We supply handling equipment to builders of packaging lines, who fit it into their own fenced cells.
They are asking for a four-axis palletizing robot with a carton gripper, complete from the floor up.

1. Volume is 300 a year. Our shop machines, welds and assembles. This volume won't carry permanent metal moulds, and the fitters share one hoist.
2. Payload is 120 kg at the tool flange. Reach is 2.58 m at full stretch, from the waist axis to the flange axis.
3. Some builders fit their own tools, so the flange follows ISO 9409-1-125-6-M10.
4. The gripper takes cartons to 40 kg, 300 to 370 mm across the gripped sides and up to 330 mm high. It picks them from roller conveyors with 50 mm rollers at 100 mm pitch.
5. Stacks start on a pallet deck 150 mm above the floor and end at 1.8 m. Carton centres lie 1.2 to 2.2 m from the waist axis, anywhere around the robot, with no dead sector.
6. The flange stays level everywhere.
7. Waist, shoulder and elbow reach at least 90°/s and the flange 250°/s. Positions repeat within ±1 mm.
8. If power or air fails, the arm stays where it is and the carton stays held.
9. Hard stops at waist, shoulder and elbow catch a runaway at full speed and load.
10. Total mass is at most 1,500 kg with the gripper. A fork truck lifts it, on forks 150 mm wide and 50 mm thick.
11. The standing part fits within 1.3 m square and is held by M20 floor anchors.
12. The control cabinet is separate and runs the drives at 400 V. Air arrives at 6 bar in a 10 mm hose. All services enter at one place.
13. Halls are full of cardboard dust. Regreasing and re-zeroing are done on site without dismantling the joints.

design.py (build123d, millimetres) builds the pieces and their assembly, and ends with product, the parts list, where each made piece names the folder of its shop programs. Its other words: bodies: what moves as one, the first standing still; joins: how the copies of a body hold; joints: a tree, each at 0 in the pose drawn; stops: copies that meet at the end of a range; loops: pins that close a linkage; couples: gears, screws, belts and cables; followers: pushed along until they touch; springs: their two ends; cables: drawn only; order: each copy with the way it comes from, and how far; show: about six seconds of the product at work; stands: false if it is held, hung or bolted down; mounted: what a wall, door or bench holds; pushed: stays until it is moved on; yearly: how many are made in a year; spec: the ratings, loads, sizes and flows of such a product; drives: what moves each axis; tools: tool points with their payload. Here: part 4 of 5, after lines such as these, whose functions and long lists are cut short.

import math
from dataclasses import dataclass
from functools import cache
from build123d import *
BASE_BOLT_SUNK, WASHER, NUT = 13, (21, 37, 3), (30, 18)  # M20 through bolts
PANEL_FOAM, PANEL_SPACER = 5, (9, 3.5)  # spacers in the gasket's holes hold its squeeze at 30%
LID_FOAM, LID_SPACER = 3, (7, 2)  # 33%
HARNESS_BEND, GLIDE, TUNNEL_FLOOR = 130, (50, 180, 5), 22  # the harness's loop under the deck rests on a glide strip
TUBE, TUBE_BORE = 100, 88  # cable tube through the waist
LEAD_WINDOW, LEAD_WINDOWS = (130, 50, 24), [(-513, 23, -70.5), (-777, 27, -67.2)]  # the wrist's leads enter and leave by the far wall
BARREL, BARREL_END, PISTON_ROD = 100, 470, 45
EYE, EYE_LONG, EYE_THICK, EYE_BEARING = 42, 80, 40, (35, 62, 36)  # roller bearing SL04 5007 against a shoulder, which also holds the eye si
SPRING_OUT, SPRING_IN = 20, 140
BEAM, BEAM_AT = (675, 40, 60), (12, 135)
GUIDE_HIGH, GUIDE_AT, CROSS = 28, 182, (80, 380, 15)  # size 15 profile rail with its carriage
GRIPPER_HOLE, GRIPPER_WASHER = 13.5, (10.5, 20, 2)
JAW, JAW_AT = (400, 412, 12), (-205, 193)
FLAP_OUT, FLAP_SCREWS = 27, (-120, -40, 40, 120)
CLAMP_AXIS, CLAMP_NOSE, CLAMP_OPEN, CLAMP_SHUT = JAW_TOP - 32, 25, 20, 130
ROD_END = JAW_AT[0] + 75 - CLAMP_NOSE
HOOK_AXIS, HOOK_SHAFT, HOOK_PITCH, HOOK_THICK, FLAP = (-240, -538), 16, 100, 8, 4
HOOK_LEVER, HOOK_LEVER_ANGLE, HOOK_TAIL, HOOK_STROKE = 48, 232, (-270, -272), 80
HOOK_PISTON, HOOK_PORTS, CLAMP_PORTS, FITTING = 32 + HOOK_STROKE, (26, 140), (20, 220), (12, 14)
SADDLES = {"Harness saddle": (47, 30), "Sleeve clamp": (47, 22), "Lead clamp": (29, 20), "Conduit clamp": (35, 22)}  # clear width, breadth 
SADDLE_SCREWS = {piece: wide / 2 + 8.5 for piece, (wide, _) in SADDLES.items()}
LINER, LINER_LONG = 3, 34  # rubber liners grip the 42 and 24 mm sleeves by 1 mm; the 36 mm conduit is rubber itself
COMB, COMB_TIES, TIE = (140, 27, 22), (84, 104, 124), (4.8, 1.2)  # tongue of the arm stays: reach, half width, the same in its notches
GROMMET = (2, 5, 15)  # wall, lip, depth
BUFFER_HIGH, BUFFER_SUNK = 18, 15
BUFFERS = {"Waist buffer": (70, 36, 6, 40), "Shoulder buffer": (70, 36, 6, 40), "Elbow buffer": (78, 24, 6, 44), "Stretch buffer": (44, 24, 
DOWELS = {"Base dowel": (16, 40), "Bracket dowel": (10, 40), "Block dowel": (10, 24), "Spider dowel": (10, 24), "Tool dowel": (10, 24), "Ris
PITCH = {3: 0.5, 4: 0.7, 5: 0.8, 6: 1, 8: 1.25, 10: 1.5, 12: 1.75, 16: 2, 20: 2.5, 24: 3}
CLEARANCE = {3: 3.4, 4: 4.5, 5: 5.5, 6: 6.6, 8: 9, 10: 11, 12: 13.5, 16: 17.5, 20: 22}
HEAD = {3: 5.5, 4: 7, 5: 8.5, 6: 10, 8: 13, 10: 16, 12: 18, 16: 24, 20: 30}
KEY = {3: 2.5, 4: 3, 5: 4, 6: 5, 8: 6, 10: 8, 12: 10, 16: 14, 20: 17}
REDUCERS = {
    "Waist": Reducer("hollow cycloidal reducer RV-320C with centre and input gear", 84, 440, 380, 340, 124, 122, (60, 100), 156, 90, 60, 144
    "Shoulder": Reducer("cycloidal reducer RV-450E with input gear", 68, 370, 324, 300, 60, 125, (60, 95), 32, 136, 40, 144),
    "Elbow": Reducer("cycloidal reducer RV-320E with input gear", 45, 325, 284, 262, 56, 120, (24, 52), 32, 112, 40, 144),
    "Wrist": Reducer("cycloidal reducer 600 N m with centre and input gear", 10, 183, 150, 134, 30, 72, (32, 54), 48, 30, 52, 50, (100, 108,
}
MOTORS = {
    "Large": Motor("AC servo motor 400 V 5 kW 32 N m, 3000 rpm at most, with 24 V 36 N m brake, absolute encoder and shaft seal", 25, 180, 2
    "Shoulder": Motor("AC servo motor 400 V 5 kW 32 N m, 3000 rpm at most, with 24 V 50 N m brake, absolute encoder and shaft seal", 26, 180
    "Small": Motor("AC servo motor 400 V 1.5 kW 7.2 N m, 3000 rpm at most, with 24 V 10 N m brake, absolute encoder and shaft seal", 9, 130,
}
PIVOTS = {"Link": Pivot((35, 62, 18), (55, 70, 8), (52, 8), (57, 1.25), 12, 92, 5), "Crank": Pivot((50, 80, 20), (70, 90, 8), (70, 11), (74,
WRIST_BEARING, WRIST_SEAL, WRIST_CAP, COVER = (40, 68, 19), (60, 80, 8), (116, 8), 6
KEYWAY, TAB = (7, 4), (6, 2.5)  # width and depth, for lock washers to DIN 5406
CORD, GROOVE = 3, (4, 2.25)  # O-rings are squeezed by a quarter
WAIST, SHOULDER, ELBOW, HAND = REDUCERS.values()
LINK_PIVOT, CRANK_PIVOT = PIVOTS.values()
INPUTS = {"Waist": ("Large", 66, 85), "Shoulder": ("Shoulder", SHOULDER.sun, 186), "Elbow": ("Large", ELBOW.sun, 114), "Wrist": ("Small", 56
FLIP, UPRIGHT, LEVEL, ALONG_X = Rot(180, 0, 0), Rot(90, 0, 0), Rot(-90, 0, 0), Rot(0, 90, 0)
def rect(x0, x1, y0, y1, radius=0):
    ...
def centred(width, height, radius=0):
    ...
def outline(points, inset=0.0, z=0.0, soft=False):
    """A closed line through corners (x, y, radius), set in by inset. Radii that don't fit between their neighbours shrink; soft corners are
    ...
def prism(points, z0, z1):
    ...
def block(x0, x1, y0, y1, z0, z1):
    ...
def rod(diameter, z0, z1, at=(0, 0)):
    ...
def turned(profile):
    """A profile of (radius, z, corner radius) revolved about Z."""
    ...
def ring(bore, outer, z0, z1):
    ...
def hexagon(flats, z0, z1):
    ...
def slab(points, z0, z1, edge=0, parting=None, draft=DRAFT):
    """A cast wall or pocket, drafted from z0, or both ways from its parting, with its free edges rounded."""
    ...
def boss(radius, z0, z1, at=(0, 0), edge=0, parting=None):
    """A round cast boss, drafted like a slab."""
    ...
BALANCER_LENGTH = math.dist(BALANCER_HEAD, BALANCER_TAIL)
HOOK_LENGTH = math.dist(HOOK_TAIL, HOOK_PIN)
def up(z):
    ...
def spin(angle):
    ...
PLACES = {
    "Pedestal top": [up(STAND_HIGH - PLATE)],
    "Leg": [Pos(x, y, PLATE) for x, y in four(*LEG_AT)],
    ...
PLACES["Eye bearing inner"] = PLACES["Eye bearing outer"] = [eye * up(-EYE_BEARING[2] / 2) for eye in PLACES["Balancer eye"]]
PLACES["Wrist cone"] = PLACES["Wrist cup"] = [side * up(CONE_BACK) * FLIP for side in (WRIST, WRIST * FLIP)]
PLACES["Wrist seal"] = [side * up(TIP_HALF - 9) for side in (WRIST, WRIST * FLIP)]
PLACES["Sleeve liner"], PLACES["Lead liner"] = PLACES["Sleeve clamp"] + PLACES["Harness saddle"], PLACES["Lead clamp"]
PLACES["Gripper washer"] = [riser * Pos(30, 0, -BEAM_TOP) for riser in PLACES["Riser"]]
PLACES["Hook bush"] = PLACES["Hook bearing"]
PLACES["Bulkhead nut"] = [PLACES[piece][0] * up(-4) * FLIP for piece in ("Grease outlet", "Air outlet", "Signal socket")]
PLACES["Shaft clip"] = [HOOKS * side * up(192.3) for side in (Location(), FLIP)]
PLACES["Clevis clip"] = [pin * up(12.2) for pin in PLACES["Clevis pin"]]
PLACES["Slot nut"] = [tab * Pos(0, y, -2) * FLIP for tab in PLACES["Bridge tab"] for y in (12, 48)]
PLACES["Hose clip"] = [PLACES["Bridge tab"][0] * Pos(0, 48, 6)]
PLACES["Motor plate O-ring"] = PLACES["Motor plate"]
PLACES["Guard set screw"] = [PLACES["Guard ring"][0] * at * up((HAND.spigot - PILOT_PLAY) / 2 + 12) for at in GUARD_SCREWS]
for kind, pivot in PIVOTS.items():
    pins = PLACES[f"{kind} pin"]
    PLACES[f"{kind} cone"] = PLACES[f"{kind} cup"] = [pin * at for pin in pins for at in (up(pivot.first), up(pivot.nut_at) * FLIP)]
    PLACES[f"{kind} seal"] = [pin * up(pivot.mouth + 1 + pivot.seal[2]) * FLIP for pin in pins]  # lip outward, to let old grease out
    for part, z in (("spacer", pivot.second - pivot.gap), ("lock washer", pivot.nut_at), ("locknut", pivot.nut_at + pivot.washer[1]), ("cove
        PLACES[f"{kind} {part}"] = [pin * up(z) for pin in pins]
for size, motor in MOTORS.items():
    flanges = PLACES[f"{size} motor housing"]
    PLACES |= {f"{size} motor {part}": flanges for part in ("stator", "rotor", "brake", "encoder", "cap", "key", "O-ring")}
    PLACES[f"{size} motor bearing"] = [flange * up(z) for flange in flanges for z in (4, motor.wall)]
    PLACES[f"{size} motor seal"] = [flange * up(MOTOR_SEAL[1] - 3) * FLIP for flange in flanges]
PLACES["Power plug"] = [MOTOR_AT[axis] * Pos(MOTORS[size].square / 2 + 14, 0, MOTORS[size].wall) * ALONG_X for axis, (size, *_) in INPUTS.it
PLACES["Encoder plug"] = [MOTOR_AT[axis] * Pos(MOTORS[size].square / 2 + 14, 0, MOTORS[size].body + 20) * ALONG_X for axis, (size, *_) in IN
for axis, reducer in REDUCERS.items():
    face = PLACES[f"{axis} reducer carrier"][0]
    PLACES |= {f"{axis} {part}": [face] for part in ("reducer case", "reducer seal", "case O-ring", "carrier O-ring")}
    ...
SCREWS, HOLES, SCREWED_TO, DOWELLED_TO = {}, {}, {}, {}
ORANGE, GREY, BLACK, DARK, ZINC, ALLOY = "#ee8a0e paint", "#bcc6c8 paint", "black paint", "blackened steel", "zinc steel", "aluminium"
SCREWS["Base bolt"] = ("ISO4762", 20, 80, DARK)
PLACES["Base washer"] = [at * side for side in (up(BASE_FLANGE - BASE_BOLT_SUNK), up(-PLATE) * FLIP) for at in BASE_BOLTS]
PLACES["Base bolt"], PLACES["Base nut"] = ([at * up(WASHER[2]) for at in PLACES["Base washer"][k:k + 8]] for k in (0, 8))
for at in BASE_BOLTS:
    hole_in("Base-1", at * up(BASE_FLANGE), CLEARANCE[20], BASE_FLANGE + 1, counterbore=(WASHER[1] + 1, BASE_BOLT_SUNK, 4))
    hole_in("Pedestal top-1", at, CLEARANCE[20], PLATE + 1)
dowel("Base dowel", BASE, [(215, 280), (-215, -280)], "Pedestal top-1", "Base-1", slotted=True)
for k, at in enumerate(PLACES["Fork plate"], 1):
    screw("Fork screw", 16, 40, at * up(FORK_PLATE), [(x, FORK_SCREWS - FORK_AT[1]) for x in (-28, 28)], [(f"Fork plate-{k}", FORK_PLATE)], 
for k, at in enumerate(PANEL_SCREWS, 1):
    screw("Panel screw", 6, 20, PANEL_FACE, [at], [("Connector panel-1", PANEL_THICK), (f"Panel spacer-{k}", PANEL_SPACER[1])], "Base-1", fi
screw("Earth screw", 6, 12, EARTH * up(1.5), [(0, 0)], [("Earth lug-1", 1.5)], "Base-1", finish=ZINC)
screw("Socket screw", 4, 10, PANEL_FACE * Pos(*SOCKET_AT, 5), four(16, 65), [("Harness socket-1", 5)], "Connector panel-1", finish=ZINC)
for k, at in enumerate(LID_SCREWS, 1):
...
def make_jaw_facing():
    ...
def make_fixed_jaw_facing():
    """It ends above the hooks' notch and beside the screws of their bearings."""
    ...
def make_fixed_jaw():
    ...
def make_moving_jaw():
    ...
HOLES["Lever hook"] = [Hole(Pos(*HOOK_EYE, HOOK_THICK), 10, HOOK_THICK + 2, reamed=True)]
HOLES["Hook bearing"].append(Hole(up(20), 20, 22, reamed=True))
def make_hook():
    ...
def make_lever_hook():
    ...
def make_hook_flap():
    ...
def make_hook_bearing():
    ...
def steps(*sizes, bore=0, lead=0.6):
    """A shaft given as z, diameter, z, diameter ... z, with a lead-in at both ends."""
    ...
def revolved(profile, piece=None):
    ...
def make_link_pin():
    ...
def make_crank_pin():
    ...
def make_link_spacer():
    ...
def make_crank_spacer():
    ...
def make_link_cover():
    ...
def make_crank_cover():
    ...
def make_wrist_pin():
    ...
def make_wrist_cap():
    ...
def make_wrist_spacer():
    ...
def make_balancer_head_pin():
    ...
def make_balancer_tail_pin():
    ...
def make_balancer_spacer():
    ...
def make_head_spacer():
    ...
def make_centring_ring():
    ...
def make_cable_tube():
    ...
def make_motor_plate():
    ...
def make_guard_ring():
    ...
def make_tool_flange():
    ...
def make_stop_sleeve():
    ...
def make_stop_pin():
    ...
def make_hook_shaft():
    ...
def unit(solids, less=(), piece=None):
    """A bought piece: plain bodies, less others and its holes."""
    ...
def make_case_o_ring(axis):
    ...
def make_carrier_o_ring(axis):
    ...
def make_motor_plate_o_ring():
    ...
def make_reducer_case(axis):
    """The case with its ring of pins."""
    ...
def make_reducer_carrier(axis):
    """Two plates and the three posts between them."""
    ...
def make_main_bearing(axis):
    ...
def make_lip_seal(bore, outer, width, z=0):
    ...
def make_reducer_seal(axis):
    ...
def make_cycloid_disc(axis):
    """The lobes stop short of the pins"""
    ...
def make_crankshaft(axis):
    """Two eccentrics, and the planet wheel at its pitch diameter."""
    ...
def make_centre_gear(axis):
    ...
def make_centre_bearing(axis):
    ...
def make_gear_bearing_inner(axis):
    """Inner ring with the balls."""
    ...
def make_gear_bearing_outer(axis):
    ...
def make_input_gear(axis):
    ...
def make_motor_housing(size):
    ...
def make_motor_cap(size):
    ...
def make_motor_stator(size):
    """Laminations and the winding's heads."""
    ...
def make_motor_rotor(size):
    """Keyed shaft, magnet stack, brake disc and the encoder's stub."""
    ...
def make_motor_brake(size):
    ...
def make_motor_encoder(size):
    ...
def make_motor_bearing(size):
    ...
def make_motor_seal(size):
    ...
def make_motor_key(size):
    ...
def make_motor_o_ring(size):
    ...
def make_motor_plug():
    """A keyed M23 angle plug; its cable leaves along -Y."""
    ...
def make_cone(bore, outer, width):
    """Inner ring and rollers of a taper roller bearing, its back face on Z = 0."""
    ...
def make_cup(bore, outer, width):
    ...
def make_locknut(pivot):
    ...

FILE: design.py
def make_lock_washer(pivot):
    """Its inner tab lies in the pin's keyway; one of the thirteen outer ones is prised up into a slot of the nut, from the open end of the eye."""
    (outer, thick), bore, nut = pivot.washer, pivot.bearing[0], pivot.nut[0]
    root, slot = nut / 2 - 5, nut / 2 - 2.4
    tabs = [block(root, outer / 2, -2.5, 2.5, 0, thick).moved(spin(360 * k / 13)) for k in range(1, 13)]
    bent_tab = [block(root, slot, -2.5, 2.5, 0, thick), block(slot, slot + thick, -2.5, 2.5, 0, 5)]
    return unit([ring(bore + 0.1, nut - 8, 0, thick), block(bore / 2 - TAB[1], root, -TAB[0] / 2, TAB[0] / 2, 0, thick), *tabs, *bent_tab])


def make_eye_bearing_inner():
    bore, _, wide = EYE_BEARING
    return revolved(steps(0, 42, 4, 48, wide - 4, 42, wide, bore=bore))


def make_eye_bearing_outer():
    _, outer, wide = EYE_BEARING
    return unit([ring(44, outer, 0, wide)], [rod(48.06, 3.9, wide - 3.9)])


PISTON_BACK = BARREL_END - 50 - SPRING_OUT


def make_balancer_barrel():
    inside = [rod(70, EYE_LONG + 25, PISTON_BACK), rod(80, PISTON_BACK - 25 - SPRING_IN, PISTON_BACK + SPRING_OUT), rod(PISTON_ROD + 0.08, PISTON_BACK, BARREL_END)]
    return unit([turned(steps(EYE_LONG - 28, 24, EYE_LONG, BARREL, BARREL_END, lead=1.5))], inside)


def make_balancer_rod():
    end = BALANCER_LENGTH - EYE_LONG
    return revolved(steps(PISTON_BACK - 25, 79.92, PISTON_BACK, PISTON_ROD, end, 24, end + 28, lead=1.5))


def make_bellows():
    end, r = BALANCER_LENGTH - EYE_LONG, BARREL / 2
    inside = [(r, BARREL_END - 22), *((r - 7 * (k % 2), BARREL_END + 2 + k * (end - BARREL_END - 16) / 24) for k in range(25)), (PISTON_ROD / 2 + 0.2, end - 8), (PISTON_ROD / 2 + 0.2, end - 1)]
    return revolved(inside + [(x + 2.5, z + (k < 3)) for k, (x, z) in enumerate(inside[::-1])])


def make_bellows_band():
    return unit([ring(BARREL + 5, BARREL + 7, BARREL_END - 17, BARREL_END - 5), block(-BARREL / 2 - 5.5, -BARREL / 2 - 3, -9, 9, BARREL_END - 17, BARREL_END - 5)])


def make_buffer(piece):
    return unit([slab(centred(*BUFFERS[piece][:2], 5), 0, BUFFER_HIGH, 3)], piece=piece)


def make_cable_bush():
    """Lines the tube's mouth; its throat is rounded for the harness."""
    r = TUBE_BORE / 2
    return revolved([(r - 2, -20), (r, -20), (r, 0), (r + 8, 0), (r + 8, 10, 2), (r - 4, 10, 9), (r - 4, -8)])


def make_washer(bore, outer, thick):
    return revolved(rect(bore / 2, outer / 2, 0, thick))

def make_base_nut():
    flats, high = NUT
    return unit([hexagon(flats, 0, high) & turned(steps(0, flats + 5, high, lead=2.4))], [rod(20, 0, high)])


def make_saddle(piece):
    """A steel strap over a sleeve that runs along X."""
    (wide, band), foot = SADDLES[piece], SADDLE_SCREWS[piece] + 8
    r = wide / 2
    half = [(r, wide, r - 1), (r, 0, 3), (foot, 0), (foot, 2), (r + 2, 2, 1), (r + 2, wide + 2, r + 1)]
    return unit([Plane.YZ * prism(half + [(-p[0], *p[1:]) for p in half[::-1]], -band / 2, band / 2)], piece=piece)


def make_liner(saddle):
    """A slit rubber bush, a little larger than the strap that squeezes it."""
    wide = SADDLES[saddle][0]
    return unit([up(wide / 2) * ALONG_X * ring(wide - 2 * LINER, wide + 0.4, -LINER_LONG / 2, LINER_LONG / 2)])


def make_cable_tie():
    """Drawn tight round the sleeve and the stay's tongue."""
    (band, thick), half, top = TIE, COMB[2], SADDLES["Harness saddle"][0] - LINER + 0.5
    inside = [(-half, -3), (half, -3), (half, top, half - 1), (-half, top, half - 1)]
    strap = Solid.extrude(Face(outline(inside, -thick, -band / 2)), (0, 0, band))
    return unit([Plane.YZ * strap, block(-4, 4, half + 0.5, half + 6, 8, 16)], [Plane.YZ * prism(inside, -band, band)])


def make_window_grommet():
    (length, width, radius), (wall, lip, depth) = LEAD_WINDOW, GROMMET
    grown = lambda by: centred(length + 2 * by, width + 2 * by, radius + by)
    return unit([prism(grown(0), -depth, 0), prism(grown(lip), 0, wall)], [prism(grown(-wall), -depth, wall)])


def make_glide_strip():
    return unit([slab(centred(*GLIDE[:2], 8), 0, GLIDE[2], 3)])


def make_hose_clip():
    loop = Pos(0, 22, 13) * ALONG_X
    return unit([block(-7, 7, -8, 22, 0, 2), rod(25, -7, 7).moved(loop)], [rod(21, -8, 8).moved(loop)], "Hose clip")


def make_earth_lug():
    return unit([prism(rect(-6, 6, -22, 6, 5), 0, 1.5), block(-4, 4, -22, -11, 1, 7)], piece="Earth lug")


def make_spacer(screw_size, outer, high):
    return revolved(rect(CLEARANCE[screw_size] / 2, outer / 2, 0, high))


def make_guard_set_screw():
    return unit([turned(steps(-12, 6, 0))], [hexagon(3, -4, 1)])


def make_pivot_plug():
    return unit([turned(steps(-6, 6, 0))], [hexagon(3, -3, 1)])


def make_harness_socket():
    lever = [block(side * 21.5, side * 25, -48, 48, 12, 50) for side in (-1, 1)]
    return unit([prism(centred(43, 140, 4), 0, 5), prism(centred(43, 120, 4), 5, 28), block(-17, 17, -52, 52, -22, 0), *lever], [block(-17, 17, -52, 52, 16, 28), block(-30, 30, -36, 36, 30, 42)], "Harness socket")


def make_harness_plug():
    return unit([slab(centred(43, 120, 8), 0, 70, 6), block(-17, 17, -52, 52, -12, 0)])


def make_plug_gland():
    return unit([hexagon(40, 0, 7), rod(34, 7, 14), hexagon(40, 14, 28), boss(18, 28, 36, edge=5)], [rod(22, 0, 36)])


def make_air_inlet():
    return unit([hexagon(22, 0, 6), rod(17, 6, 20), rod(16, -20, 0)], [rod(8, -20, 20), rod(10, 4, 20)])


def make_air_inlet_nut():
    return unit([hexagon(22, 0, 6)], [rod(16, 0, 6)])


def make_grease_outlet():
    return unit([hexagon(22, 0, 6), hexagon(14, 6, 14), rod(16, -20, 0)], [rod(8, -20, 4)])


def make_grease_elbow():
    """Its line leaves along X."""
    return unit([rod(10, -8, 0), hexagon(13, 0, 22), up(14) * ALONG_X * rod(12, 0, 20)], [rod(7, -8, 17), up(14) * ALONG_X * rod(8, 0, 20)])


def make_signal_socket():
    return unit([hexagon(20, 0, 4), rod(12, 4, 16), rod(16, -14, 0)])


def make_signal_plug():
    return unit([turned(steps(-9, 16, 6, 14, 30, 10, 36))], [rod(12, -9, 0)])


def fitting(at):
    """A push-in fitting that stands on a port along Z."""
    return turned(steps(-2, *FITTING)).moved(at)


def make_battery_pack():
    return unit([prism(centred(92, 34, 3), 0, 20)], piece="Battery pack")


def make_board_spacer():
    return unit([hexagon(5.5, 0, 12)], [rod(3, 0, 12)])


def make_grease_plug():
    return unit([rod(10, -9, 0), rod(15, 0, 3)], [hexagon(5, -2, 3)])


def make_beam_cap():
    return unit([prism(centred(*BEAM[1:], 2), 0, 4), block(-15, 15, -9, 9, -8, 0)])


def rail_section(play):
    half = [(7.5 + play, 0), (7.5 + play, 6), (5.5 + play, 8), (5.5 + play, 10 - play), (7.5 + play, 12 - play), (7.5 + play, 15 + play)]
    return half + [(-x, y) for x, y in half[::-1]]


def make_guide_rail():
    return unit([Plane.YZ * prism(rail_section(0), -140, 140)], piece="Guide rail")


def make_carriage():
    return unit([block(-30, 30, -17, 17, 4.3, GUIDE_HIGH)], [Plane.YZ * prism(rail_section(0.04), -40, 40)], "Carriage")


def make_slot_nut():
    return unit([block(-9, 9, -5.7, 5.7, 0, 6)], [rod(6, 0, 6)])


def make_valve_island():
    ports = [Pos(7, -45, 14) * UPRIGHT, *(Pos(x, 45, 11) * LEVEL for x in (-15, -1)), *(Pos(-24, y, 11) * ALONG_X * FLIP for y in (5, 18))]
    socket = Pos(-15, -27, 38) * UPRIGHT * rod(12, -1, 12)
    return unit([block(-24, 24, -45, 45, 0, 22), *(block(-60, 60, y - 11, y + 11, 22, 52) for y in (-16, 16)), socket, *map(fitting, ports)], piece="Valve island")


def make_clamp_cylinder():
    return unit([prism(centred(64, 64, 6), 0, 250), *(fitting(Pos(32, 0, z) * ALONG_X) for z in CLAMP_PORTS)], [rod(50, 28, 53 + CLAMP_OPEN + CLAMP_SHUT), rod(20.08, 0, 30)], "Clamp cylinder")


def make_clamp_rod():
    return revolved(steps(ROD_END - 24, 16, ROD_END, 20, 28 + CLAMP_OPEN, 49.92, 53 + CLAMP_OPEN))


def make_rod_coupling():
    return unit([prism(centred(60, 56, 5), 0, 10), boss(21, 10, 52, edge=5), hexagon(27, 52, 75)], [rod(16, 48, 75)], "Rod coupling")


def make_hook_cylinder():
    body = [turned(steps(16, 38, 154, 24, 164, lead=2)), Plane.YZ * prism(rect(-11, 11, -11, 18, 8), -6, 6), *(fitting(Pos(19, 0, z) * ALONG_X) for z in HOOK_PORTS)]
    return unit(body, [rod(32, HOOK_PISTON - HOOK_STROKE, HOOK_PISTON + 15), rod(12.08, HOOK_PISTON, 170), ALONG_X * rod(10, -7, 7)])


def make_hook_rod():
    fork = Plane.YZ * prism(rect(-10, 10, HOOK_LENGTH - 54, HOOK_LENGTH + 11, 6), -12, 12)
    return unit([turned(steps(HOOK_PISTON, 31.92, HOOK_PISTON + 15, 12, HOOK_LENGTH - 50)), fork], [block(-4.2, 4.2, -12, 12, HOOK_LENGTH - 44, HOOK_LENGTH + 12), up(HOOK_LENGTH) * ALONG_X * rod(10, -13, 13)])


def make_cylinder_foot():
    x = JAW_AT[0] - JAW[2] - HOOK_TAIL[0]
    return unit([block(x - 8, x, -105, 24, -18, 18), prism([(x - 4, -22), (x - 4, 22), (-12, 11, 10), (-12, -11, 10)], -12, 12)], [block(-20, x - 8, -30, 30, -6.1, 6.1), rod(10, -13, 13), block(-30, 24, -30, -12, -13, 13)], "Cylinder foot")


def make_clevis_pin():
    return revolved(steps(-15, 15, -12, 9.95, 12.2, 8, 13.25, 9.95, 16))


def make_e_clip(groove, outer, thick):
    return unit([ring(groove, outer, 0, thick)], [block(0, outer, -0.42 * groove, 0.42 * groove, 0, thick)])


def make_hook_bush():
    return revolved(rect(HOOK_SHAFT / 2 + 0.04, 10, 0, 20))


def make_dowel(piece):
    size, length = DOWELS[piece]
    return revolved(steps(0, size, length, lead=size / 10))


@cache
def make_screw(standard, size, length):
    shank = [(0, -length), (size / 2 - 0.5, -length), (size / 2, 0.5 - length)]
    if standard == "ISO10642":
        return unit([turned([*shank, (size / 2, -0.62 * size), (1.12 * size, 0), (0, 0)])], [hexagon(KEY[size] - 1, -0.45 * size, 1)])
    head = HEAD[size] / 2
    return unit([turned([*shank, (size / 2, 0), (head, 0), (head, 0.9 * size), (0.88 * head, size), (0, size)])], [hexagon(KEY[size], 0.45 * size, size + 1)])


def copies(piece, shape):
    return [at * shape for at in PLACES[piece]]


def screws(name):
    return copies(name, make_screw(*SCREWS[name][:3]))


if __name__ == "__main__":
    assembly = Compound(children=[
        *copies("Pedestal top", make_pedestal_top()),  # Pedestal top
        *copies("Leg", make_leg()),  # Leg
        *copies("Long rail", make_long_rail()),  # Long rail
        *copies("Side rail", make_side_rail()),  # Side rail
        *copies("Foot", make_foot()),  # Foot
        *copies("Long gusset", make_long_gusset()),  # Long gusset
        *copies("Short gusset", make_short_gusset()),  # Short gusset
        *copies("Top gusset", make_top_gusset()),  # Top gusset
        *copies("Base", make_base()),  # Base
        *copies("Fork plate", make_fork_plate()),  # Fork plate
        *copies("Fork pocket", make_fork_pocket()),  # Fork pocket
        *copies("Panel gasket", make_panel_gasket()),  # Panel gasket
        *copies("Panel spacer", make_spacer(6, *PANEL_SPACER)),  # Panel spacer
        *copies("Connector panel", make_connector_panel()),  # Connector panel
        *copies("Earth lug", make_earth_lug()),  # Earth lug
        *copies("Harness socket", make_harness_socket()),  # Harness socket
        *copies("Harness plug", make_harness_plug()),  # Harness plug
        *copies("Plug gland", make_plug_gland()),  # Plug gland
        *copies("Air inlet", make_air_inlet()),  # Air inlet
        *copies("Air inlet nut", make_air_inlet_nut()),  # Air inlet nut
        *copies("Air outlet", make_air_inlet()),  # Air outlet
        *copies("Bulkhead nut", make_air_inlet_nut()),  # Bulkhead nut
        *copies("Grease elbow", make_grease_elbow()),  # Grease elbow
        *copies("Grease outlet", make_grease_outlet()),  # Grease outlet
        *copies("Signal socket", make_signal_socket()),  # Signal socket
        *copies("Signal plug", make_signal_plug()),  # Signal plug
        *copies("Socket stay", make_socket_stay()),  # Socket stay
        *copies("Waist stay", make_waist_stay()),  # Waist stay
        *copies("Cable bush", make_cable_bush()),  # Cable bush
        *copies("Base washer", make_washer(*WASHER)),  # Base washer
        *copies("Base nut", make_base_nut()),  # Base nut
        *copies("Lid gasket", make_lid_gasket()),  # Lid gasket
        *copies("Lid spacer", make_spacer(4, *LID_SPACER)),  # Lid spacer
        *copies("Battery lid", make_battery_lid()),  # Battery lid
        *copies("Battery pack", make_battery_pack()),  # Battery pack
        *copies("Board spacer", make_board_spacer()),  # Board spacer
        *copies("Battery board", make_battery_board()),  # Battery board
        *copies("Stop sleeve", make_stop_sleeve()),  # Stop sleeve
        *copies("Stop lever", make_stop_lever()),  # Stop lever
        *copies("Stop pin", make_stop_pin()),  # Stop pin
        *copies("Cable tube", make_cable_tube()),  # Cable tube
        *copies("Tube seal", make_lip_seal(TUBE, 120, 12)),  # Tube seal
        *copies("Turntable", make_turntable()),  # Turntable
        *copies("Motor plate", make_motor_plate()),  # Motor plate
        *copies("Link bracket", make_link_bracket()),  # Link bracket
        *copies("Lower arm", make_lower_arm()),  # Lower arm
        *copies("Forearm", make_forearm()),  # Forearm
        *copies("Crank spider", make_crank_spider()),  # Crank spider
        *copies("Crank", make_crank()),  # Crank
        *copies("Rear link", make_rear_link()),  # Rear link
        *copies("Top link", make_top_link()),  # Top link
        *copies("Wrist housing", make_wrist_housing()),  # Wrist housing
        *copies("Wrist pin", make_wrist_pin()),  # Wrist pin
        *copies("Wrist shim", make_wrist_shim()),  # Wrist shim
        *copies("Guard ring", make_guard_ring()),  # Guard ring
        *copies("Tool flange", make_tool_flange()),  # Tool flange
        *copies("Waist buffer", make_buffer("Waist buffer")),  # Waist buffer
        *copies("Shoulder buffer", make_buffer("Shoulder buffer")),  # Shoulder buffer
        *copies("Elbow buffer", make_buffer("Elbow buffer")),  # Elbow buffer
        *copies("Stretch buffer", make_buffer("Stretch buffer")),  # Stretch buffer
        *copies("Balancer barrel", make_balancer_barrel()),  # Balancer barrel
        *copies("Balancer rod", make_balancer_rod()),  # Balancer rod
        *copies("Bellows", make_bellows()),  # Bellows
        *copies("Bellows band", make_bellows_band()),  # Bellows band
        *copies("Balancer eye", make_balancer_eye()),  # Balancer eye
        *copies("Balancer head pin", make_balancer_head_pin()),  # Balancer head pin
        *copies("Balancer tail pin", make_balancer_tail_pin()),  # Balancer tail pin
        *copies("Balancer spacer", make_balancer_spacer()),  # Balancer spacer
        *copies("Head spacer", make_head_spacer()),  # Head spacer
        *copies("Near balancer block", make_near_balancer_block()),  # Near balancer block
        *copies("Far balancer block", make_far_balancer_block()),  # Far balancer block
        *copies("Turntable stay", make_turntable_stay()),  # Turntable stay
        *copies("Arm stay", make_arm_stay()),  # Arm stay
        *copies("Crank stay", make_crank_stay()),  # Crank stay
        *copies("Harness saddle", make_saddle("Harness saddle")),  # Harness saddle
        *copies("Sleeve clamp", make_saddle("Sleeve clamp")),  # Sleeve clamp
        *copies("Conduit clamp", make_saddle("Conduit clamp")),  # Conduit clamp
        *copies("Wrist stay", make_wrist_stay()),  # Wrist stay
        *copies("Adapter plate", make_adapter_plate()),  # Adapter plate
        *copies("Centring ring", make_centring_ring()),  # Centring ring
        *copies("Riser", make_riser()),  # Riser
        *copies("Beam", make_beam()),  # Beam
        *copies("Beam cap", make_beam_cap()),  # Beam cap
        *copies("Guide rail", make_guide_rail()),  # Guide rail
        *copies("Carriage", make_carriage()),  # Carriage
        *copies("Packer", make_packer()),  # Packer
        *copies("Fixed cross plate", make_fixed_cross_plate()),  # Fixed cross plate
        *copies("Moving cross plate", make_moving_cross_plate()),  # Moving cross plate
        *copies("Jaw angle", make_jaw_angle()),  # Jaw angle
        *copies("Fixed jaw", make_fixed_jaw()),  # Fixed jaw
        *copies("Moving jaw", make_moving_jaw()),  # Moving jaw
        *copies("Jaw facing", make_jaw_facing()),  # Jaw facing
        *copies("Valve bridge", make_valve_bridge()),  # Valve bridge
        *copies("Bridge tab", make_bridge_tab()),  # Bridge tab
        *copies("Valve island", make_valve_island()),  # Valve island
        *copies("Clamp cylinder", make_clamp_cylinder()),  # Clamp cylinder
        *copies("Clamp rod", make_clamp_rod()),  # Clamp rod
        *copies("Rod coupling", make_rod_coupling()),  # Rod coupling
        *copies("Hook shaft", make_hook_shaft()),  # Hook shaft
        *copies("Hook", make_hook()),  # Hook
        *copies("Lever hook", make_lever_hook()),  # Lever hook
        *copies("Hook flap", make_hook_flap()),  # Hook flap
        *copies("Flap spacer", make_spacer(4, 8, FLAP_OUT - HOOK_SHAFT / 2)),  # Flap spacer
        *copies("Hook bearing", make_hook_bearing()),  # Hook bearing
        *copies("Hook cylinder", make_hook_cylinder()),  # Hook cylinder
        *copies("Hook rod", make_hook_rod()),  # Hook rod
        *copies("Cylinder foot", make_cylinder_foot()),  # Cylinder foot
        *copies("Clevis pin", make_clevis_pin()),  # Clevis pin
        *copies("Link pin", make_link_pin()),  # Link pin
        *copies("Crank pin", make_crank_pin()),  # Crank pin
        *copies("Waist reducer carrier", make_reducer_carrier("Waist")),  # Waist reducer carrier
        *copies("Shoulder reducer carrier", make_reducer_carrier("Shoulder")),  # Shoulder reducer carrier
        *copies("Elbow reducer carrier", make_reducer_carrier("Elbow")),  # Elbow reducer carrier
        *copies("Wrist reducer carrier", make_reducer_carrier("Wrist")),  # Wrist reducer carrier
        *copies("Large motor housing", make_motor_housing("Large")),  # Large motor housing
        *copies("Small motor housing", make_motor_housing("Small")),  # Small motor housing
        *copies("Eye bearing inner", make_eye_bearing_inner()),  # Eye bearing inner
        *copies("Eye bearing outer", make_eye_bearing_outer()),  # Eye bearing outer
        *copies("Wrist cone", make_cone(*WRIST_BEARING)),  # Wrist cone
        *copies("Wrist cup", make_cup(*WRIST_BEARING)),  # Wrist cup
        *copies("Wrist seal", make_lip_seal(*WRIST_SEAL)),  # Wrist seal
        *copies("Hook bush", make_hook_bush()),  # Hook bush
        *copies("Shaft clip", make_e_clip(12, 23, 1.3)),  # Shaft clip
        *copies("Clevis clip", make_e_clip(8, 16, 1)),  # Clevis clip
        *copies("Slot nut", make_slot_nut()),  # Slot nut
        *copies("Hose clip", make_hose_clip()),  # Hose clip
        *copies("Motor plate O-ring", make_motor_plate_o_ring()),  # Motor plate O-ring
        *copies("Guard set screw", make_guard_set_screw()),  # Guard set screw
        *copies("Link cone", make_cone(*LINK_PIVOT.bearing)),  # Link cone
        *copies("Link cup", make_cup(*LINK_PIVOT.bearing)),  # Link cup
        *copies("Link seal", make_lip_seal(*LINK_PIVOT.seal)),  # Link seal
        *copies("Link locknut", make_locknut(LINK_PIVOT)),  # Link locknut
        *copies("Link cover", make_link_cover()),  # Link cover
        *copies("Crank cone", make_cone(*CRANK_PIVOT.bearing)),  # Crank cone
        *copies("Crank cup", make_cup(*CRANK_PIVOT.bearing)),  # Crank cup
        *copies("Crank seal", make_lip_seal(*CRANK_PIVOT.seal)),  # Crank seal
        *copies("Crank locknut", make_locknut(CRANK_PIVOT)),  # Crank locknut
        *copies("Crank cover", make_crank_cover()),  # Crank cover
        *copies("Large motor stator", make_motor_stator("Large")),  # Large motor stator
        *copies("Large motor rotor", make_motor_rotor("Large")),  # Large motor rotor
        *copies("Large motor brake", make_motor_brake("Large")),  # Large motor brake
        *copies("Large motor encoder", make_motor_encoder("Large")),  # Large motor encoder
        *copies("Large motor cap", make_motor_cap("Large")),  # Large motor cap
        *copies("Large motor key", make_motor_key("Large")),  # Large motor key
        *copies("Large motor O-ring", make_motor_o_ring("Large")),  # Large motor O-ring
        *copies("Large motor bearing", make_motor_bearing("Large")),  # Large motor bearing
        *copies("Small motor stator", make_motor_stator("Small")),  # Small motor stator
        *copies("Small motor rotor", make_motor_rotor("Small")),  # Small motor rotor
        *copies("Small motor brake", make_motor_brake("Small")),  # Small motor brake
        *copies("Small motor encoder", make_motor_encoder("Small")),  # Small motor encoder
        *copies("Small motor cap", make_motor_cap("Small")),  # Small motor cap
        *copies("Small motor key", make_motor_key("Small")),  # Small motor key
        *copies("Small motor O-ring", make_motor_o_ring("Small")),  # Small motor O-ring
        *copies("Small motor bearing", make_motor_bearing("Small")),  # Small motor bearing
        *copies("Power plug", make_motor_plug()),  # Power plug
        *copies("Encoder plug", make_motor_plug()),  # Encoder plug
        *copies("Waist reducer case", make_reducer_case("Waist")),  # Waist reducer case
        *copies("Waist reducer seal", make_reducer_seal("Waist")),  # Waist reducer seal
        *copies("Waist case O-ring", make_case_o_ring("Waist")),  # Waist case O-ring
        *copies("Waist carrier O-ring", make_carrier_o_ring("Waist")),  # Waist carrier O-ring
        *copies("Waist main bearing", make_main_bearing("Waist")),  # Waist main bearing
        *copies("Waist cycloid disc", make_cycloid_disc("Waist")),  # Waist cycloid disc
        *copies("Waist crankshaft", make_crankshaft("Waist")),  # Waist crankshaft
        *copies("Waist input gear", make_input_gear("Waist")),  # Waist input gear
        *copies("Waist centre gear", make_centre_gear("Waist")),  # Waist centre gear
        *copies("Waist centre bearing", make_centre_bearing("Waist")),  # Waist centre bearing

        *copies("Waist gear bearing inner", make_gear_bearing_inner("Waist")),  # Waist gear bearing inner
        *copies("Waist gear bearing outer", make_gear_bearing_outer("Waist")),  # Waist gear bearing outer
        *copies("Shoulder reducer case", make_reducer_case("Shoulder")),  # Shoulder reducer case
        *copies("Shoulder reducer seal", make_reducer_seal("Shoulder")),  # Shoulder reducer seal
        *copies("Shoulder case O-ring", make_case_o_ring("Shoulder")),  # Shoulder case O-ring
        *copies("Shoulder carrier O-ring", make_carrier_o_ring("Shoulder")),  # Shoulder carrier O-ring
        *copies("Shoulder main bearing", make_main_bearing("Shoulder")),  # Shoulder main bearing
        *copies("Shoulder cycloid disc", make_cycloid_disc("Shoulder")),  # Shoulder cycloid disc
        *copies("Shoulder crankshaft", make_crankshaft("Shoulder")),  # Shoulder crankshaft
        *copies("Shoulder input gear", make_input_gear("Shoulder")),  # Shoulder input gear
        *copies("Elbow reducer case", make_reducer_case("Elbow")),  # Elbow reducer case
        *copies("Elbow reducer seal", make_reducer_seal("Elbow")),  # Elbow reducer seal
        *copies("Elbow case O-ring", make_case_o_ring("Elbow")),  # Elbow case O-ring
        *copies("Elbow carrier O-ring", make_carrier_o_ring("Elbow")),  # Elbow carrier O-ring
        *copies("Elbow main bearing", make_main_bearing("Elbow")),  # Elbow main bearing
        *copies("Elbow cycloid disc", make_cycloid_disc("Elbow")),  # Elbow cycloid disc
        *copies("Elbow crankshaft", make_crankshaft("Elbow")),  # Elbow crankshaft
        *copies("Elbow input gear", make_input_gear("Elbow")),  # Elbow input gear
        *copies("Wrist reducer case", make_reducer_case("Wrist")),  # Wrist reducer case
        *copies("Wrist reducer seal", make_reducer_seal("Wrist")),  # Wrist reducer seal
        *copies("Wrist case O-ring", make_case_o_ring("Wrist")),  # Wrist case O-ring
        *copies("Wrist carrier O-ring", make_carrier_o_ring("Wrist")),  # Wrist carrier O-ring
        *copies("Wrist main bearing", make_main_bearing("Wrist")),  # Wrist main bearing
        *copies("Wrist cycloid disc", make_cycloid_disc("Wrist")),  # Wrist cycloid disc
        *copies("Wrist crankshaft", make_crankshaft("Wrist")),  # Wrist crankshaft
        *copies("Wrist input gear", make_input_gear("Wrist")),  # Wrist input gear
        *copies("Wrist centre gear", make_centre_gear("Wrist")),  # Wrist centre gear
        *copies("Wrist centre bearing", make_centre_bearing("Wrist")),  # Wrist centre bearing
        *copies("Wrist gear bearing inner", make_gear_bearing_inner("Wrist")),  # Wrist gear bearing inner
        *copies("Wrist gear bearing outer", make_gear_bearing_outer("Wrist")),  # Wrist gear bearing outer
        *screws("Base bolt"),  # Base bolt
        *screws("Fork screw"),  # Fork screw
        *screws("Panel screw"),  # Panel screw
        *screws("Earth screw"),  # Earth screw
        *screws("Socket screw"),  # Socket screw
        *screws("Lid screw"),  # Lid screw
        *screws("Battery screw"),  # Battery screw
        *screws("Spacer screw"),  # Spacer screw
        *screws("Board screw"),  # Board screw
        *screws("Stop screw"),  # Stop screw
        *screws("Waist carrier screw"),  # Waist carrier screw
        *screws("Waist case screw"),  # Waist case screw
        *screws("Shoulder case screw"),  # Shoulder case screw
        *screws("Shoulder carrier screw"),  # Shoulder carrier screw
        *screws("Motor plate screw"),  # Motor plate screw
        *screws("Elbow case screw"),  # Elbow case screw
        *screws("Elbow carrier screw"),  # Elbow carrier screw
        *screws("Spider screw"),  # Spider screw
        *screws("Wrist case screw"),  # Wrist case screw
        *screws("Flange screw"),  # Flange screw
        *screws("Waist motor screw"),  # Waist motor screw
        *screws("Waist gear screw"),  # Waist gear screw
        *screws("Shoulder motor screw"),  # Shoulder motor screw
        *screws("Shoulder gear screw"),  # Shoulder gear screw
        *screws("Elbow motor screw"),  # Elbow motor screw
        *screws("Elbow gear screw"),  # Elbow gear screw
        *screws("Wrist motor screw"),  # Wrist motor screw
        *screws("Wrist gear screw"),  # Wrist gear screw
        *screws("Bracket screw"),  # Bracket screw
        *screws("Link pin screw"),  # Link pin screw
        *screws("Link cover screw"),  # Link cover screw
        *screws("Crank pin screw"),  # Crank pin screw
        *screws("Crank cover screw"),  # Crank cover screw
        *screws("Wrist pin screw"),  # Wrist pin screw
        *screws("Head pin screw"),  # Head pin screw
        *screws("Block screw"),  # Block screw
        *screws("Tail pin screw"),  # Tail pin screw
        *screws("Shoulder buffer screw"),  # Shoulder buffer screw
        *screws("Elbow buffer screw"),  # Elbow buffer screw
        *screws("Turntable stay screw"),  # Turntable stay screw
        *screws("Wrist stay screw"),  # Wrist stay screw
        *screws("Crank stay screw"),  # Crank stay screw
        *screws("Arm stay screw"),  # Arm stay screw
        *screws("Saddle screw"),  # Saddle screw
        *screws("Short saddle screw"),  # Short saddle screw
        *screws("Cheek plug screw"),  # Cheek plug screw
        *screws("Forearm plug screw"),  # Forearm plug screw
        *screws("Tool screw"),  # Tool screw
        *screws("Riser screw"),  # Riser screw
        *screws("Rail screw"),  # Rail screw
        *screws("Packer screw"),  # Packer screw
        *screws("Bridge screw"),  # Bridge screw
        *screws("Hook bearing screw"),  # Hook bearing screw
        *screws("Carriage screw"),  # Carriage screw
        *screws("Tab screw"),  # Tab screw
        *screws("Hose clip screw"),  # Hose clip screw
        *screws("Jaw screw"),  # Jaw screw
        *screws("Angle screw"),  # Angle screw
        *screws("Cylinder screw"),  # Cylinder screw
        *screws("Coupling screw"),  # Coupling screw
        *screws("Cylinder foot screw"),  # Cylinder foot screw
        *screws("Valve screw"),  # Valve screw
        *screws("Waist buffer screw"),  # Waist buffer screw
        *screws("Stretch buffer screw"),  # Stretch buffer screw
        *screws("Waist stay screw"),  # Waist stay screw
        *screws("Socket stay screw"),  # Socket stay screw
        *screws("Gripper screw"),  # Gripper screw
        *screws("Flap screw"),  # Flap screw
        *copies("Base dowel", make_dowel("Base dowel")),  # Base dowel
        *copies("Bracket dowel", make_dowel("Bracket dowel")),  # Bracket dowel
        *copies("Block dowel", make_dowel("Block dowel")),  # Block dowel
        *copies("Spider dowel", make_dowel("Spider dowel")),  # Spider dowel
        *copies("Tool dowel", make_dowel("Tool dowel")),  # Tool dowel
        *copies("Riser dowel", make_dowel("Riser dowel")),  # Riser dowel
        *copies("Grease plug", make_grease_plug()),  # Grease plug
        *copies("Link spacer", make_link_spacer()),  # Link spacer
        *copies("Crank spacer", make_crank_spacer()),  # Crank spacer
        *copies("Link lock washer", make_lock_washer(LINK_PIVOT)),  # Link lock washer
        *copies("Crank lock washer", make_lock_washer(CRANK_PIVOT)),  # Crank lock washer
        *copies("Zero gauge", make_zero_gauge()),  # Zero gauge
        *copies("Gauge dowel", make_dowel("Gauge dowel")),  # Gauge dowel
        *screws("Gauge screw"),  # Gauge screw
        *copies("Gripper washer", make_washer(*GRIPPER_WASHER)),  # Gripper washer
        *copies("Lead clamp", make_saddle("Lead clamp")),  # Lead clamp
        *copies("Lead liner", make_liner("Lead clamp")),  # Lead liner
        *copies("Sleeve liner", make_liner("Sleeve clamp")),  # Sleeve liner
        *copies("Cable tie", make_cable_tie()),  # Cable tie
        *copies("Window grommet", make_window_grommet()),  # Window grommet
        *copies("Glide strip", make_glide_strip()),  # Glide strip
        *copies("Wrist cap", make_wrist_cap()),  # Wrist cap
        *copies("Wrist spacer", make_wrist_spacer()),  # Wrist spacer
        *screws("Wrist tie screw"),  # Wrist tie screw
        *copies("Large motor seal", make_motor_seal("Large")),  # Large motor seal
        *copies("Small motor seal", make_motor_seal("Small")),  # Small motor seal
        *copies("Shoulder motor housing", make_motor_housing("Shoulder")),  # Shoulder motor housing
        *copies("Shoulder motor stator", make_motor_stator("Shoulder")),  # Shoulder motor stator
        *copies("Shoulder motor rotor", make_motor_rotor("Shoulder")),  # Shoulder motor rotor
        *copies("Shoulder motor brake", make_motor_brake("Shoulder")),  # Shoulder motor brake
        *copies("Shoulder motor encoder", make_motor_encoder("Shoulder")),  # Shoulder motor encoder
        *copies("Shoulder motor cap", make_motor_cap("Shoulder")),  # Shoulder motor cap
        *copies("Shoulder motor key", make_motor_key("Shoulder")),  # Shoulder motor key
        *copies("Shoulder motor O-ring", make_motor_o_ring("Shoulder")),  # Shoulder motor O-ring
        *copies("Shoulder motor bearing", make_motor_bearing("Shoulder")),  # Shoulder motor bearing
        *copies("Shoulder motor seal", make_motor_seal("Shoulder")),  # Shoulder motor seal
        *copies("Pivot plug", make_pivot_plug()),  # Pivot plug
        *copies("Fixed jaw facing", make_fixed_jaw_facing()),  # Fixed jaw facing
    ])


# ================================================================ the product
IRON, DUCTILE, A356, MILD, C45, AL = "cast iron", "ductile iron", "aluminium A356", "mild steel S235", "steel C45", "aluminium 6061-T6"
S355, ALLOY_STEEL = "structural steel S355", "alloy steel 42CrMo4"  # the alloy steel is bought quenched and tempered
MADE = [
    (MILD, GREY, "Pedestal top", "Leg", "Long rail", "Side rail", "Foot", "Long gusset", "Short gusset", "Top gusset"),
    (DUCTILE, ORANGE, "Base"),  # EN-GJS-500-7, for the blow of the waist stop
    (IRON, ORANGE, "Link bracket", "Rear link", "Top link"),
    (DUCTILE, ORANGE, "Turntable", "Lower arm", "Crank"),  # EN-GJS-500-7
    (A356, ORANGE, "Forearm", "Wrist housing"),
    (MILD, BLACK, "Fork pocket", "Battery lid", "Arm stay", "Crank stay", "Waist stay", "Socket stay"),
    (S355, BLACK, "Fork plate", "Turntable stay", "Wrist stay"),
    (S355, ORANGE, "Stop pin"),
    (S355, DARK, "Balancer eye"),
    (MILD, ORANGE, "Connector panel", "Crank spider", "Near balancer block", "Far balancer block"),
    (C45, ORANGE, "Link cover", "Crank cover", "Motor plate", "Guard ring"),
    (C45, DARK, "Balancer spacer", "Head spacer", "Cable tube", "Tool flange", "Centring ring"),
    (ALLOY_STEEL, ORANGE, "Wrist pin", "Stop sleeve", "Stop lever"),
    (ALLOY_STEEL, DARK, "Link pin", "Crank pin", "Balancer head pin", "Balancer tail pin"),
    (AL, ALLOY, "Adapter plate", "Riser", "Packer", "Fixed cross plate", "Moving cross plate", "Valve bridge", "Bridge tab", "Jaw angle", "Fixed jaw", "Moving jaw", "Hook bearing"),
    ("aluminium 6063-T6", ALLOY, "Beam"),
    ("stainless steel 304", "stainless steel", "Hook shaft", "Hook", "Lever hook", "Hook flap", "Wrist shim"),
    ("foam", "black rubber", "Panel gasket", "Lid gasket"),  # closed-cell CR
    ("rubber NBR", "black rubber", "Jaw facing", "Fixed jaw facing"),
    ("FR4", "green plastic", "Battery board"),
    (C45, DARK, "Link spacer", "Crank spacer", "Zero gauge", "Wrist spacer"),
    (ALLOY_STEEL, ORANGE, "Wrist cap"),
]


def thread(size, start, end, male=False, pitch=None):
    return {"male": male, "d": size, "pitch": pitch or PITCH[size], "from": list(start), "to": list(end)}


def threads_of(piece):
    return [thread(h.thread[0], h.at.position, (h.at * up(-h.thread[1])).position, pitch=h.thread[2]) for h in HOLES.get(piece, ()) if h.thread]


PIECES = {piece: {"folder": piece.lower().replace(" ", "_"), "material": material, "finish": finish} for material, finish, *names in MADE for piece in names}


def buy(piece, name, finish="steel", material="steel", grams=None, threads=()):
    PIECES[piece] = {"bought": name, "finish": finish, "material": material, "threads": [*threads, *threads_of(piece)]} | ({"grams": round(grams)} if grams else {})


for name, (standard, size, length, finish) in SCREWS.items():
    PIECES[name] = {"bought": f"{standard} M{size}x{length}", "finish": finish}
PIECES |= {"Guard set screw": {"bought": "ISO4026 M6x12"}, "Pivot plug": {"bought": "ISO4026 M6x6"}, "Base washer": {"bought": "ISO7089 M20"}, "Gripper washer": {"bought": "ISO7089 M10"}, "Base nut": {"bought": "ISO4032 M20"}, "Shaft clip": {"bought": "DIN6799 12"}, "Clevis clip": {"bought": "DIN6799 8"}}
PIECES |= {piece: {"bought": "ISO2338 %dx%d" % sizes} for piece, sizes in DOWELS.items()}
REDUCER_PARTS = {"reducer case": 0.23, "reducer carrier": 0.454, "main bearing": 0.024, "cycloid disc": 0.08, "crankshaft": 0.014, "centre gear": 0.07, "centre bearing": 0.005, "input gear": 0.01}  # shares of the unit's mass
MOTOR_PARTS = {"housing": (0.22, BLACK), "cap": (0.03, BLACK), "stator": (0.36, "copper"), "rotor": (0.24, "steel"), "brake": (0.115, DARK), "encoder": (0.01, "green plastic"), "bearing": (0.012, "steel")}
for axis, reducer in REDUCERS.items():
    for part, share in REDUCER_PARTS.items():
        if f"{axis} {part}" in PLACES:
            buy(f"{axis} {part}", reducer.name, ORANGE if part == "reducer case" else "steel", grams=1000 * reducer.kg * share)
    for part in ("reducer seal", "case O-ring", "carrier O-ring"):
        buy(f"{axis} {part}", reducer.name, "black rubber", "rubber NBR")
for size, motor in MOTORS.items():
    for part, (share, finish) in MOTOR_PARTS.items():
        z = {"housing": motor.wall, "cap": motor.body + 20}.get(part)
        buy(f"{size} motor {part}", motor.name, finish, grams=1000 * motor.kg * share, threads=[thread(23, (motor.square / 2 + 2, 0, z), (motor.square / 2 + 14, 0, z), True, 1)] if z else [])
    buy(f"{size} motor seal", motor.name, "black rubber", "rubber FKM")
    buy(f"{size} motor key", f"parallel key DIN 6885 B {motor.key[0]} x {motor.key[1]}")
    buy(f"{size} motor O-ring", f"O-ring NBR {motor.spigot + 5:.0f} x 3", "black rubber", "rubber NBR")
for kind, number, bearing, seal in (("Link", 32007, LINK_PIVOT.bearing, LINK_PIVOT.seal), ("Crank", 32010, CRANK_PIVOT.bearing, CRANK_PIVOT.seal), ("Wrist", 32008, WRIST_BEARING, WRIST_SEAL)):
    for part in ("cone", "cup"):
        buy(f"{kind} {part}", f"taper roller bearing {number} X, %d x %d x %d" % bearing)
    buy(f"{kind} seal", "radial shaft seal NBR %d x %d x %d" % seal, "black rubber", "rubber NBR")
for kind, pivot in PIVOTS.items():
    buy(f"{kind} lock washer", f"tab lock washer DIN 5406 MB {pivot.bearing[0] // 5}")
    buy(f"{kind} locknut", f"slotted shaft nut DIN 981 KM {pivot.bearing[0] // 5}", threads=[thread(pivot.bearing[0], (0, 0, 0), (0, 0, pivot.nut[1]), pitch=1.5)])
for part in ("inner", "outer"):
    buy(f"Eye bearing {part}", "sealed double-row cylindrical roller bearing SL04 5007 PP, %d x %d x %d" % EYE_BEARING)
GAS_SPRING, CONNECTOR = "nitrogen gas spring 22 kN (28 kN pushed in), 160 stroke, with filling valve", "heavy-duty modular connector size 24B, 500 V 40 A, keyed, with locking lever and M32 gland"
CLAMP_CYLINDER, HOOK_AIR_CYLINDER = "pneumatic cylinder 50 x 150, side-tapped, with reed switches and push-in fittings", f"pneumatic cylinder 32 x {HOOK_STROKE} with rod clevis, reed switches and push-in fittings"
buy("Balancer barrel", GAS_SPRING, BLACK, grams=12000, threads=[thread(24, (0, 0, EYE_LONG), (0, 0, EYE_LONG - 28), True)])
buy("Balancer rod", GAS_SPRING, "chrome", grams=4200, threads=[thread(24, (0, 0, BALANCER_LENGTH - EYE_LONG), (0, 0, BALANCER_LENGTH - EYE_LONG + 28), True)])
for axis, number in (("Waist", 61824), ("Wrist", 61904)):
    for part in ("inner", "outer"):
        buy(f"{axis} gear bearing {part}", f"deep-groove ball bearing {number}, %d x %d x %d" % REDUCERS[axis].bearing)
buy("Cable bush", "push-in end bushing for 88 mm conduit bore", "black plastic", "PA6")
buy("Grease elbow", "swivel elbow M10 x 1 for 8 mm grease line", "chrome", "brass C360", threads=[thread(10, (0, 0, 0), (0, 0, -8), True, 1)])
buy("Grease outlet", "bulkhead union for 8 mm grease line, with blanking plug", "chrome", "brass C360", threads=[thread(16, (0, 0, 0), (0, 0, -20), True, 1)])
buy("Air outlet", "push-in bulkhead fitting 8 mm", "chrome", "brass C360", threads=[thread(16, (0, 0, 0), (0, 0, -20), True, 1)])
buy("Signal socket", "M12 panel connector, 12 poles, keyed", "chrome", "zinc", 25, [thread(16, (0, 0, 0), (0, 0, -14), True, 1), thread(12, (0, 0, 6), (0, 0, 16), True, 1)])
buy("Signal plug", "M12 straight plug, 12 poles, keyed", "black plastic", "zinc", 25, [thread(12, (0, 0, -9), (0, 0, 0), pitch=1)])
buy("Flap spacer", "spacer tube for M4, 8 x 19", "stainless steel", "stainless steel 304")
buy("Tube seal", "radial shaft seal NBR 100 x 120 x 12", "black rubber", "rubber NBR")
buy("Bellows", "rod bellows 100 / 45", "black rubber", "rubber CR")
buy("Bellows band", "worm-drive hose clip 90-110", "stainless steel", "stainless steel 304")
for piece, (length, width, *_) in BUFFERS.items():
    buy(piece, f"stop buffer {length} x {width} x {BUFFER_HIGH} on a steel sole", "#d98a1c plastic" if piece == "Waist buffer" else "black rubber", "TPU")
for piece, sizes in SADDLES.items():
    buy(piece, "saddle clamp %d x %d" % sizes, "stainless steel", "stainless steel 304")
for kind in ("Sleeve", "Lead"):
    buy(f"{kind} liner", f"slit rubber insert for {SADDLES[f'{kind} clamp'][0]} mm saddle clamp", "black rubber", "rubber NBR")
buy("Cable tie", f"cable tie {TIE[0]} x 200", "light grey plastic", "PA6")
buy("Window grommet", "oval cable grommet %d x %d" % LEAD_WINDOW[:2], "black rubber", "rubber NBR")
buy("Glide strip", "self-adhesive glide strip %d x %d x %d" % GLIDE, "white plastic", "PA6")
buy("Hose clip", "P-clip 21 mm", "black plastic", "PA6")
buy("Earth lug", "ring terminal M6 for 6 mm2, protective earth", ZINC, "copper")
buy("Panel spacer", "spacer ring for M6, %g x %g" % PANEL_SPACER, ZINC)
buy("Lid spacer", "spacer ring for M4, %g x %g" % LID_SPACER, ZINC)
buy("Motor plate O-ring", f"O-ring NBR {SHOULDER.gland - CORD} x {CORD}", "black rubber", "rubber NBR")
for piece, finish, grams in (("Harness socket", "#7d8e96 paint", 420), ("Harness plug", "#7d8e96 paint", 560), ("Plug gland", "chrome", 110)):
    buy(piece, CONNECTOR, finish, "aluminium A380", grams)
buy("Air inlet", "push-in bulkhead fitting 10 to 8 mm", "chrome", "brass C360", threads=[thread(16, (0, 0, 0), (0, 0, -20), True, 1)])
for piece in ("Air inlet nut", "Bulkhead nut"):
    buy(piece, "bulkhead nut M16 x 1", "chrome", "brass C360", threads=[thread(16, (0, 0, 0), (0, 0, 6), pitch=1)])
buy("Battery pack", "encoder battery 3.6 V 5.4 Ah, primary cells in a case with fuse, lead and plug", "blue plastic", "ABS", 70)
buy("Board spacer", "hexagon spacer M3 x 12, tapped through", "brass", "brass C360")
buy("Grease plug", "screw plug M10 x 1 with sealant on its thread", ORANGE, threads=[thread(10, (0, 0, 0), (0, 0, -9), True, 1)])
for piece, name in (("Power plug", "M23 angle plug, 6 poles, 630 V 30 A"), ("Encoder plug", "M23 angle plug, 12 poles")):
    buy(piece, name, "chrome" if piece == "Power plug" else "black plastic", "zinc", 140, [thread(23, (0, 0, -10), (0, 0, 0), pitch=1)])
buy("Beam cap", "end cap for 40 x 60 profile", "black plastic", "PA6")
buy("Slot nut", "T-slot nut M6", ZINC)
for piece, grams in (("Guide rail", 410), ("Carriage", 180)):
    buy(piece, "linear guide size 15, 280 long, with two ball carriages", grams=grams)
buy("Valve island", "manifold with two 5/2 double-solenoid valves 24 V 2 W, inlet check valve, pressure switch, switch inputs, M12 connector and push-in fittings", ALLOY, AL, 620, [thread(12, (-15, -29, 38), (-15, -39, 38), True, 1)])
buy("Clamp cylinder", CLAMP_CYLINDER, ALLOY, AL, 1400)
buy("Clamp rod", CLAMP_CYLINDER, "chrome", grams=700, threads=[thread(16, (0, 0, ROD_END), (0, 0, ROD_END - 24), True, 1.5)])
buy("Rod coupling", "floating rod coupling M16 x 1.5 with flange", ZINC, grams=620, threads=[thread(16, (0, 0, 75), (0, 0, 48), pitch=1.5)])
buy("Hook cylinder", HOOK_AIR_CYLINDER, ALLOY, AL, 320)
buy("Hook rod", HOOK_AIR_CYLINDER, "chrome", grams=190)
buy("Cylinder foot", "clevis foot for 32 mm cylinder", ZINC)
buy("Clevis pin", "grooved clevis pin 10 x 28", ZINC)
buy("Hook bush", "plain bearing bush 16 x 20 x 20", "bronze", "sintered bronze")


def named(*pieces):
    """All copies of these pieces; a name with a number stands for itself."""
    return [copy for piece in pieces for copy in ([f"{piece}-{k + 1}" for k in range(len(PLACES[piece]))] if piece in PLACES else [piece])]


def pair(piece, k):
    return [f"{piece}-{2 * k - 1}", f"{piece}-{2 * k}"]


def motor_parts(axis, *parts):
    size, k = INPUTS[axis][0], 1 + (axis == "Elbow")
    return [copy for part in parts for copy in (pair(f"{size} motor bearing", k) if part == "bearing" else [f"{size} motor {part}-{k}"])]


def stator_side(axis):
    k = list(INPUTS).index(axis) + 1
    return [*motor_parts(axis, "housing", "cap", "stator", "brake", "encoder", "bearing", "seal", "O-ring"), f"Power plug-{k}", f"Encoder plug-{k}"]


def case_side(axis):
    return named(f"{axis} reducer case", f"{axis} main bearing", f"{axis} reducer seal", f"{axis} case O-ring")


def carrier_side(axis):
    return named(f"{axis} reducer carrier", f"{axis} cycloid disc", f"{axis} crankshaft", f"{axis} carrier O-ring", *[f"{axis} centre bearing"] * bool(REDUCERS[axis].wheel))


def pin_side(kind, k):
    return [*(f"{kind} {part}-{k}" for part in ("pin", "spacer", "lock washer", "locknut")), *pair(f"{kind} cone", k)]


def eye_side(kind, k):
    return [f"{kind} seal-{k}", f"{kind} cover-{k}", *pair(f"{kind} cup", k)]


BODIES = {
    "frame": named("Pedestal top", "Base", *carrier_side("Waist")),
    "stop lever": named("Stop lever", "Stop pin", "Waist buffer"),
    "turntable": named(
        "Turntable", "Tube seal", "Motor plate", "Link bracket", "Near balancer block", "Far balancer block", "Balancer tail pin", "Balancer spacer-1", "Eye bearing inner-2", "Shoulder buffer", "Turntable stay",
        "Waist stay", "Sleeve clamp-4", "Waist gear bearing outer", "Sleeve clamp-1", "Motor plate O-ring", "Grease plug-2", *pair("Grease plug", 2),
        *case_side("Waist"), *stator_side("Waist"), *carrier_side("Shoulder"), *stator_side("Shoulder"), *pin_side("Link", 1)),

    "lower arm": named("Lower arm", "Crank spider", "Balancer head pin", "Head spacer", "Balancer spacer-2", "Eye bearing inner-1", "Arm stay", "Cable tie", "Harness saddle-1", "Harness saddle-2", "Grease plug-1", *case_side("Shoulder"), *carrier_side("Elbow"), *pin_side("Crank", 1)),
    "forearm": named("Forearm", "Elbow buffer", "Stretch buffer", "Wrist cup", "Wrist seal", "Sleeve clamp-2", "Lead clamp-1", "Window grommet", *pair("Grease plug", 3), *case_side("Elbow"), *stator_side("Elbow")),
    "wrist": named(
        "Wrist housing", "Wrist gear bearing outer", "Socket stay", "Air outlet", "Signal socket", "Signal plug-1", "Bulkhead nut-2", "Bulkhead nut-3",
        "Wrist pin", "Wrist cap", "Wrist spacer", "Wrist shim", "Wrist cone", "Guard ring", "Guard set screw", "Wrist stay", "Conduit clamp", "Lead clamp-2", "Zero gauge", *pair("Grease plug", 4), *case_side("Wrist"), *stator_side("Wrist"), *eye_side("Link", 4)),
    "crank": named("Crank", "Crank stay", "Harness saddle-3", *eye_side("Crank", 1), *pin_side("Link", 2), *pin_side("Link", 3)),
    "rear link": named("Rear link", *eye_side("Link", 1), *eye_side("Link", 2)),
    "top link": named("Top link", *eye_side("Link", 3), *pin_side("Link", 4)),
    "balancer rod": named("Balancer rod", "Balancer eye-2", "Eye bearing outer-2"),
    "balancer barrel": named("Balancer barrel", "Balancer eye-1", "Eye bearing outer-1", "Bellows", "Bellows band"),
    "gripper": named(
        "Tool flange", "Signal plug-2", "Adapter plate", "Gripper washer", "Centring ring", "Hose clip", "Riser", "Beam", "Beam cap", "Guide rail", "Packer", "Fixed cross plate", "Jaw angle-1", "Jaw angle-2", "Fixed jaw", "Fixed jaw facing", "Valve bridge", "Bridge tab", "Slot nut", "Valve island",
        "Clamp rod", "Rod coupling", "Hook bearing", "Hook bush", "Cylinder foot", "Clevis pin-1", "Clevis clip-1", *carrier_side("Wrist")),
    "moving jaw": named("Moving jaw", "Jaw facing", "Moving cross plate", "Carriage", "Jaw angle-3", "Jaw angle-4", "Clamp cylinder"),
    "hooks": named("Hook shaft", "Hook", "Lever hook", "Hook flap", "Flap spacer", "Shaft clip"),
    "hook cylinder": named("Hook cylinder"),
    "hook rod": named("Hook rod", "Clevis pin-2", "Clevis clip-2"),
    **{f"{axis.lower()} rotor": named(f"{axis} input gear", *motor_parts(axis, "rotor", "key")) for axis in REDUCERS},
    **{f"{axis.lower()} centre gear": named(f"{axis} centre gear", f"{axis} gear bearing inner") for axis in ("Waist", "Wrist")},
}
LINED = dict(zip(named("Sleeve liner", "Lead liner"), named("Sleeve clamp", "Harness saddle", "Lead clamp")))
for members in BODIES.values():
    members += [copy for copy, into in (SCREWED_TO | DOWELLED_TO | LINED).items() if into in members]

# Seals, bushes, caps and dowels are drawn at their nominal sizes; their oversize is their maker's
JOINS = [
    *([f"Leg-{k}", other, "weld"] for k in (1, 2, 3, 4) for other in ("Pedestal top-1", f"Foot-{k}", f"Long gusset-{k}", f"Short gusset-{k}", f"Long rail-{(k + 1) // 2}", f"Side rail-{1 + (k in (2, 3))}")),  # MAG fillet welds
    *([f"Foot-{k}", f"{kind} gusset-{k}", "weld"] for k in (1, 2, 3, 4) for kind in ("Long", "Short")),
    ["Top gusset-1", "Leg-4", "weld"], ["Top gusset-1", "Pedestal top-1", "weld"],
    *([f"Fork plate-{k}", f"Fork pocket-{k}", "weld"] for k in (1, 2, 3, 4)),
    *([hook, other, "weld"] for hook in named("Hook", "Lever hook") for other in ("Hook shaft-1", "Hook flap-1")),  # TIG
    *([housing, copy, "press"] for k, housing in enumerate(PIN_HOUSINGS, 1) for copy in (f"Link seal-{k}", *pair("Link cup", k))),
    *(["Crank-1", copy, "press"] for copy in named("Crank seal", "Crank cup")),
    *(["Forearm-1", copy, "press"] for copy in named("Wrist seal", "Wrist cup")),
    *([f"{a}-{k}", f"{b}-{k}", "press"] for k in (1, 2) for a, b in (("Balancer eye", "Eye bearing outer"), ("Hook bearing", "Hook bush"))),
    *([f"Beam-{(k + 1) // 2}", f"Beam cap-{k}", "press"] for k in (1, 2, 3, 4)),
    ["Base-1", "Cable tube-1", "press"], ["Turntable-1", "Tube seal-1", "press"], ["Stop lever-1", "Stop pin-1", "press"], ["Adapter plate-1", "Centring ring-1", "press"],
    *([seat, copy, "press"] for copy, seat in DOWELLED_TO.items()), *(["Cable tube-1", copy, "press"] for copy in named("Cable bush")),
    *([f"{axis} centre gear-1", f"{axis} gear bearing inner-1", "press"] for axis in ("Waist", "Wrist")), ["Moving jaw-1", "Jaw facing-1", "glue"], ["Fixed jaw-1", "Fixed jaw facing-1", "glue"],
    *([saddle, liner, "clamp"] for liner, saddle in LINED.items()), *([tie, f"Arm stay-{k // len(COMB_TIES) + 1}", "tie"] for k, tie in enumerate(named("Cable tie"))),
    *(["Forearm-1", copy, "glue"] for copy in named("Window grommet")), ["Base-1", "Glide strip-1", "glue"],
    ["Bellows band-1", "Bellows-1", "clamp"], ["Bellows-1", "Balancer barrel-1", "press"],  # it is the band that presses the cuff on the barrel
]


def point(at, *offset):
    return [round(v, 3) for v in (at * Pos(*offset) if offset else at).position]


def way(at, *direction):
    return [round(v, 6) for v in (at * Pos(*(direction or (0, 0, 1)))).position - at.position]
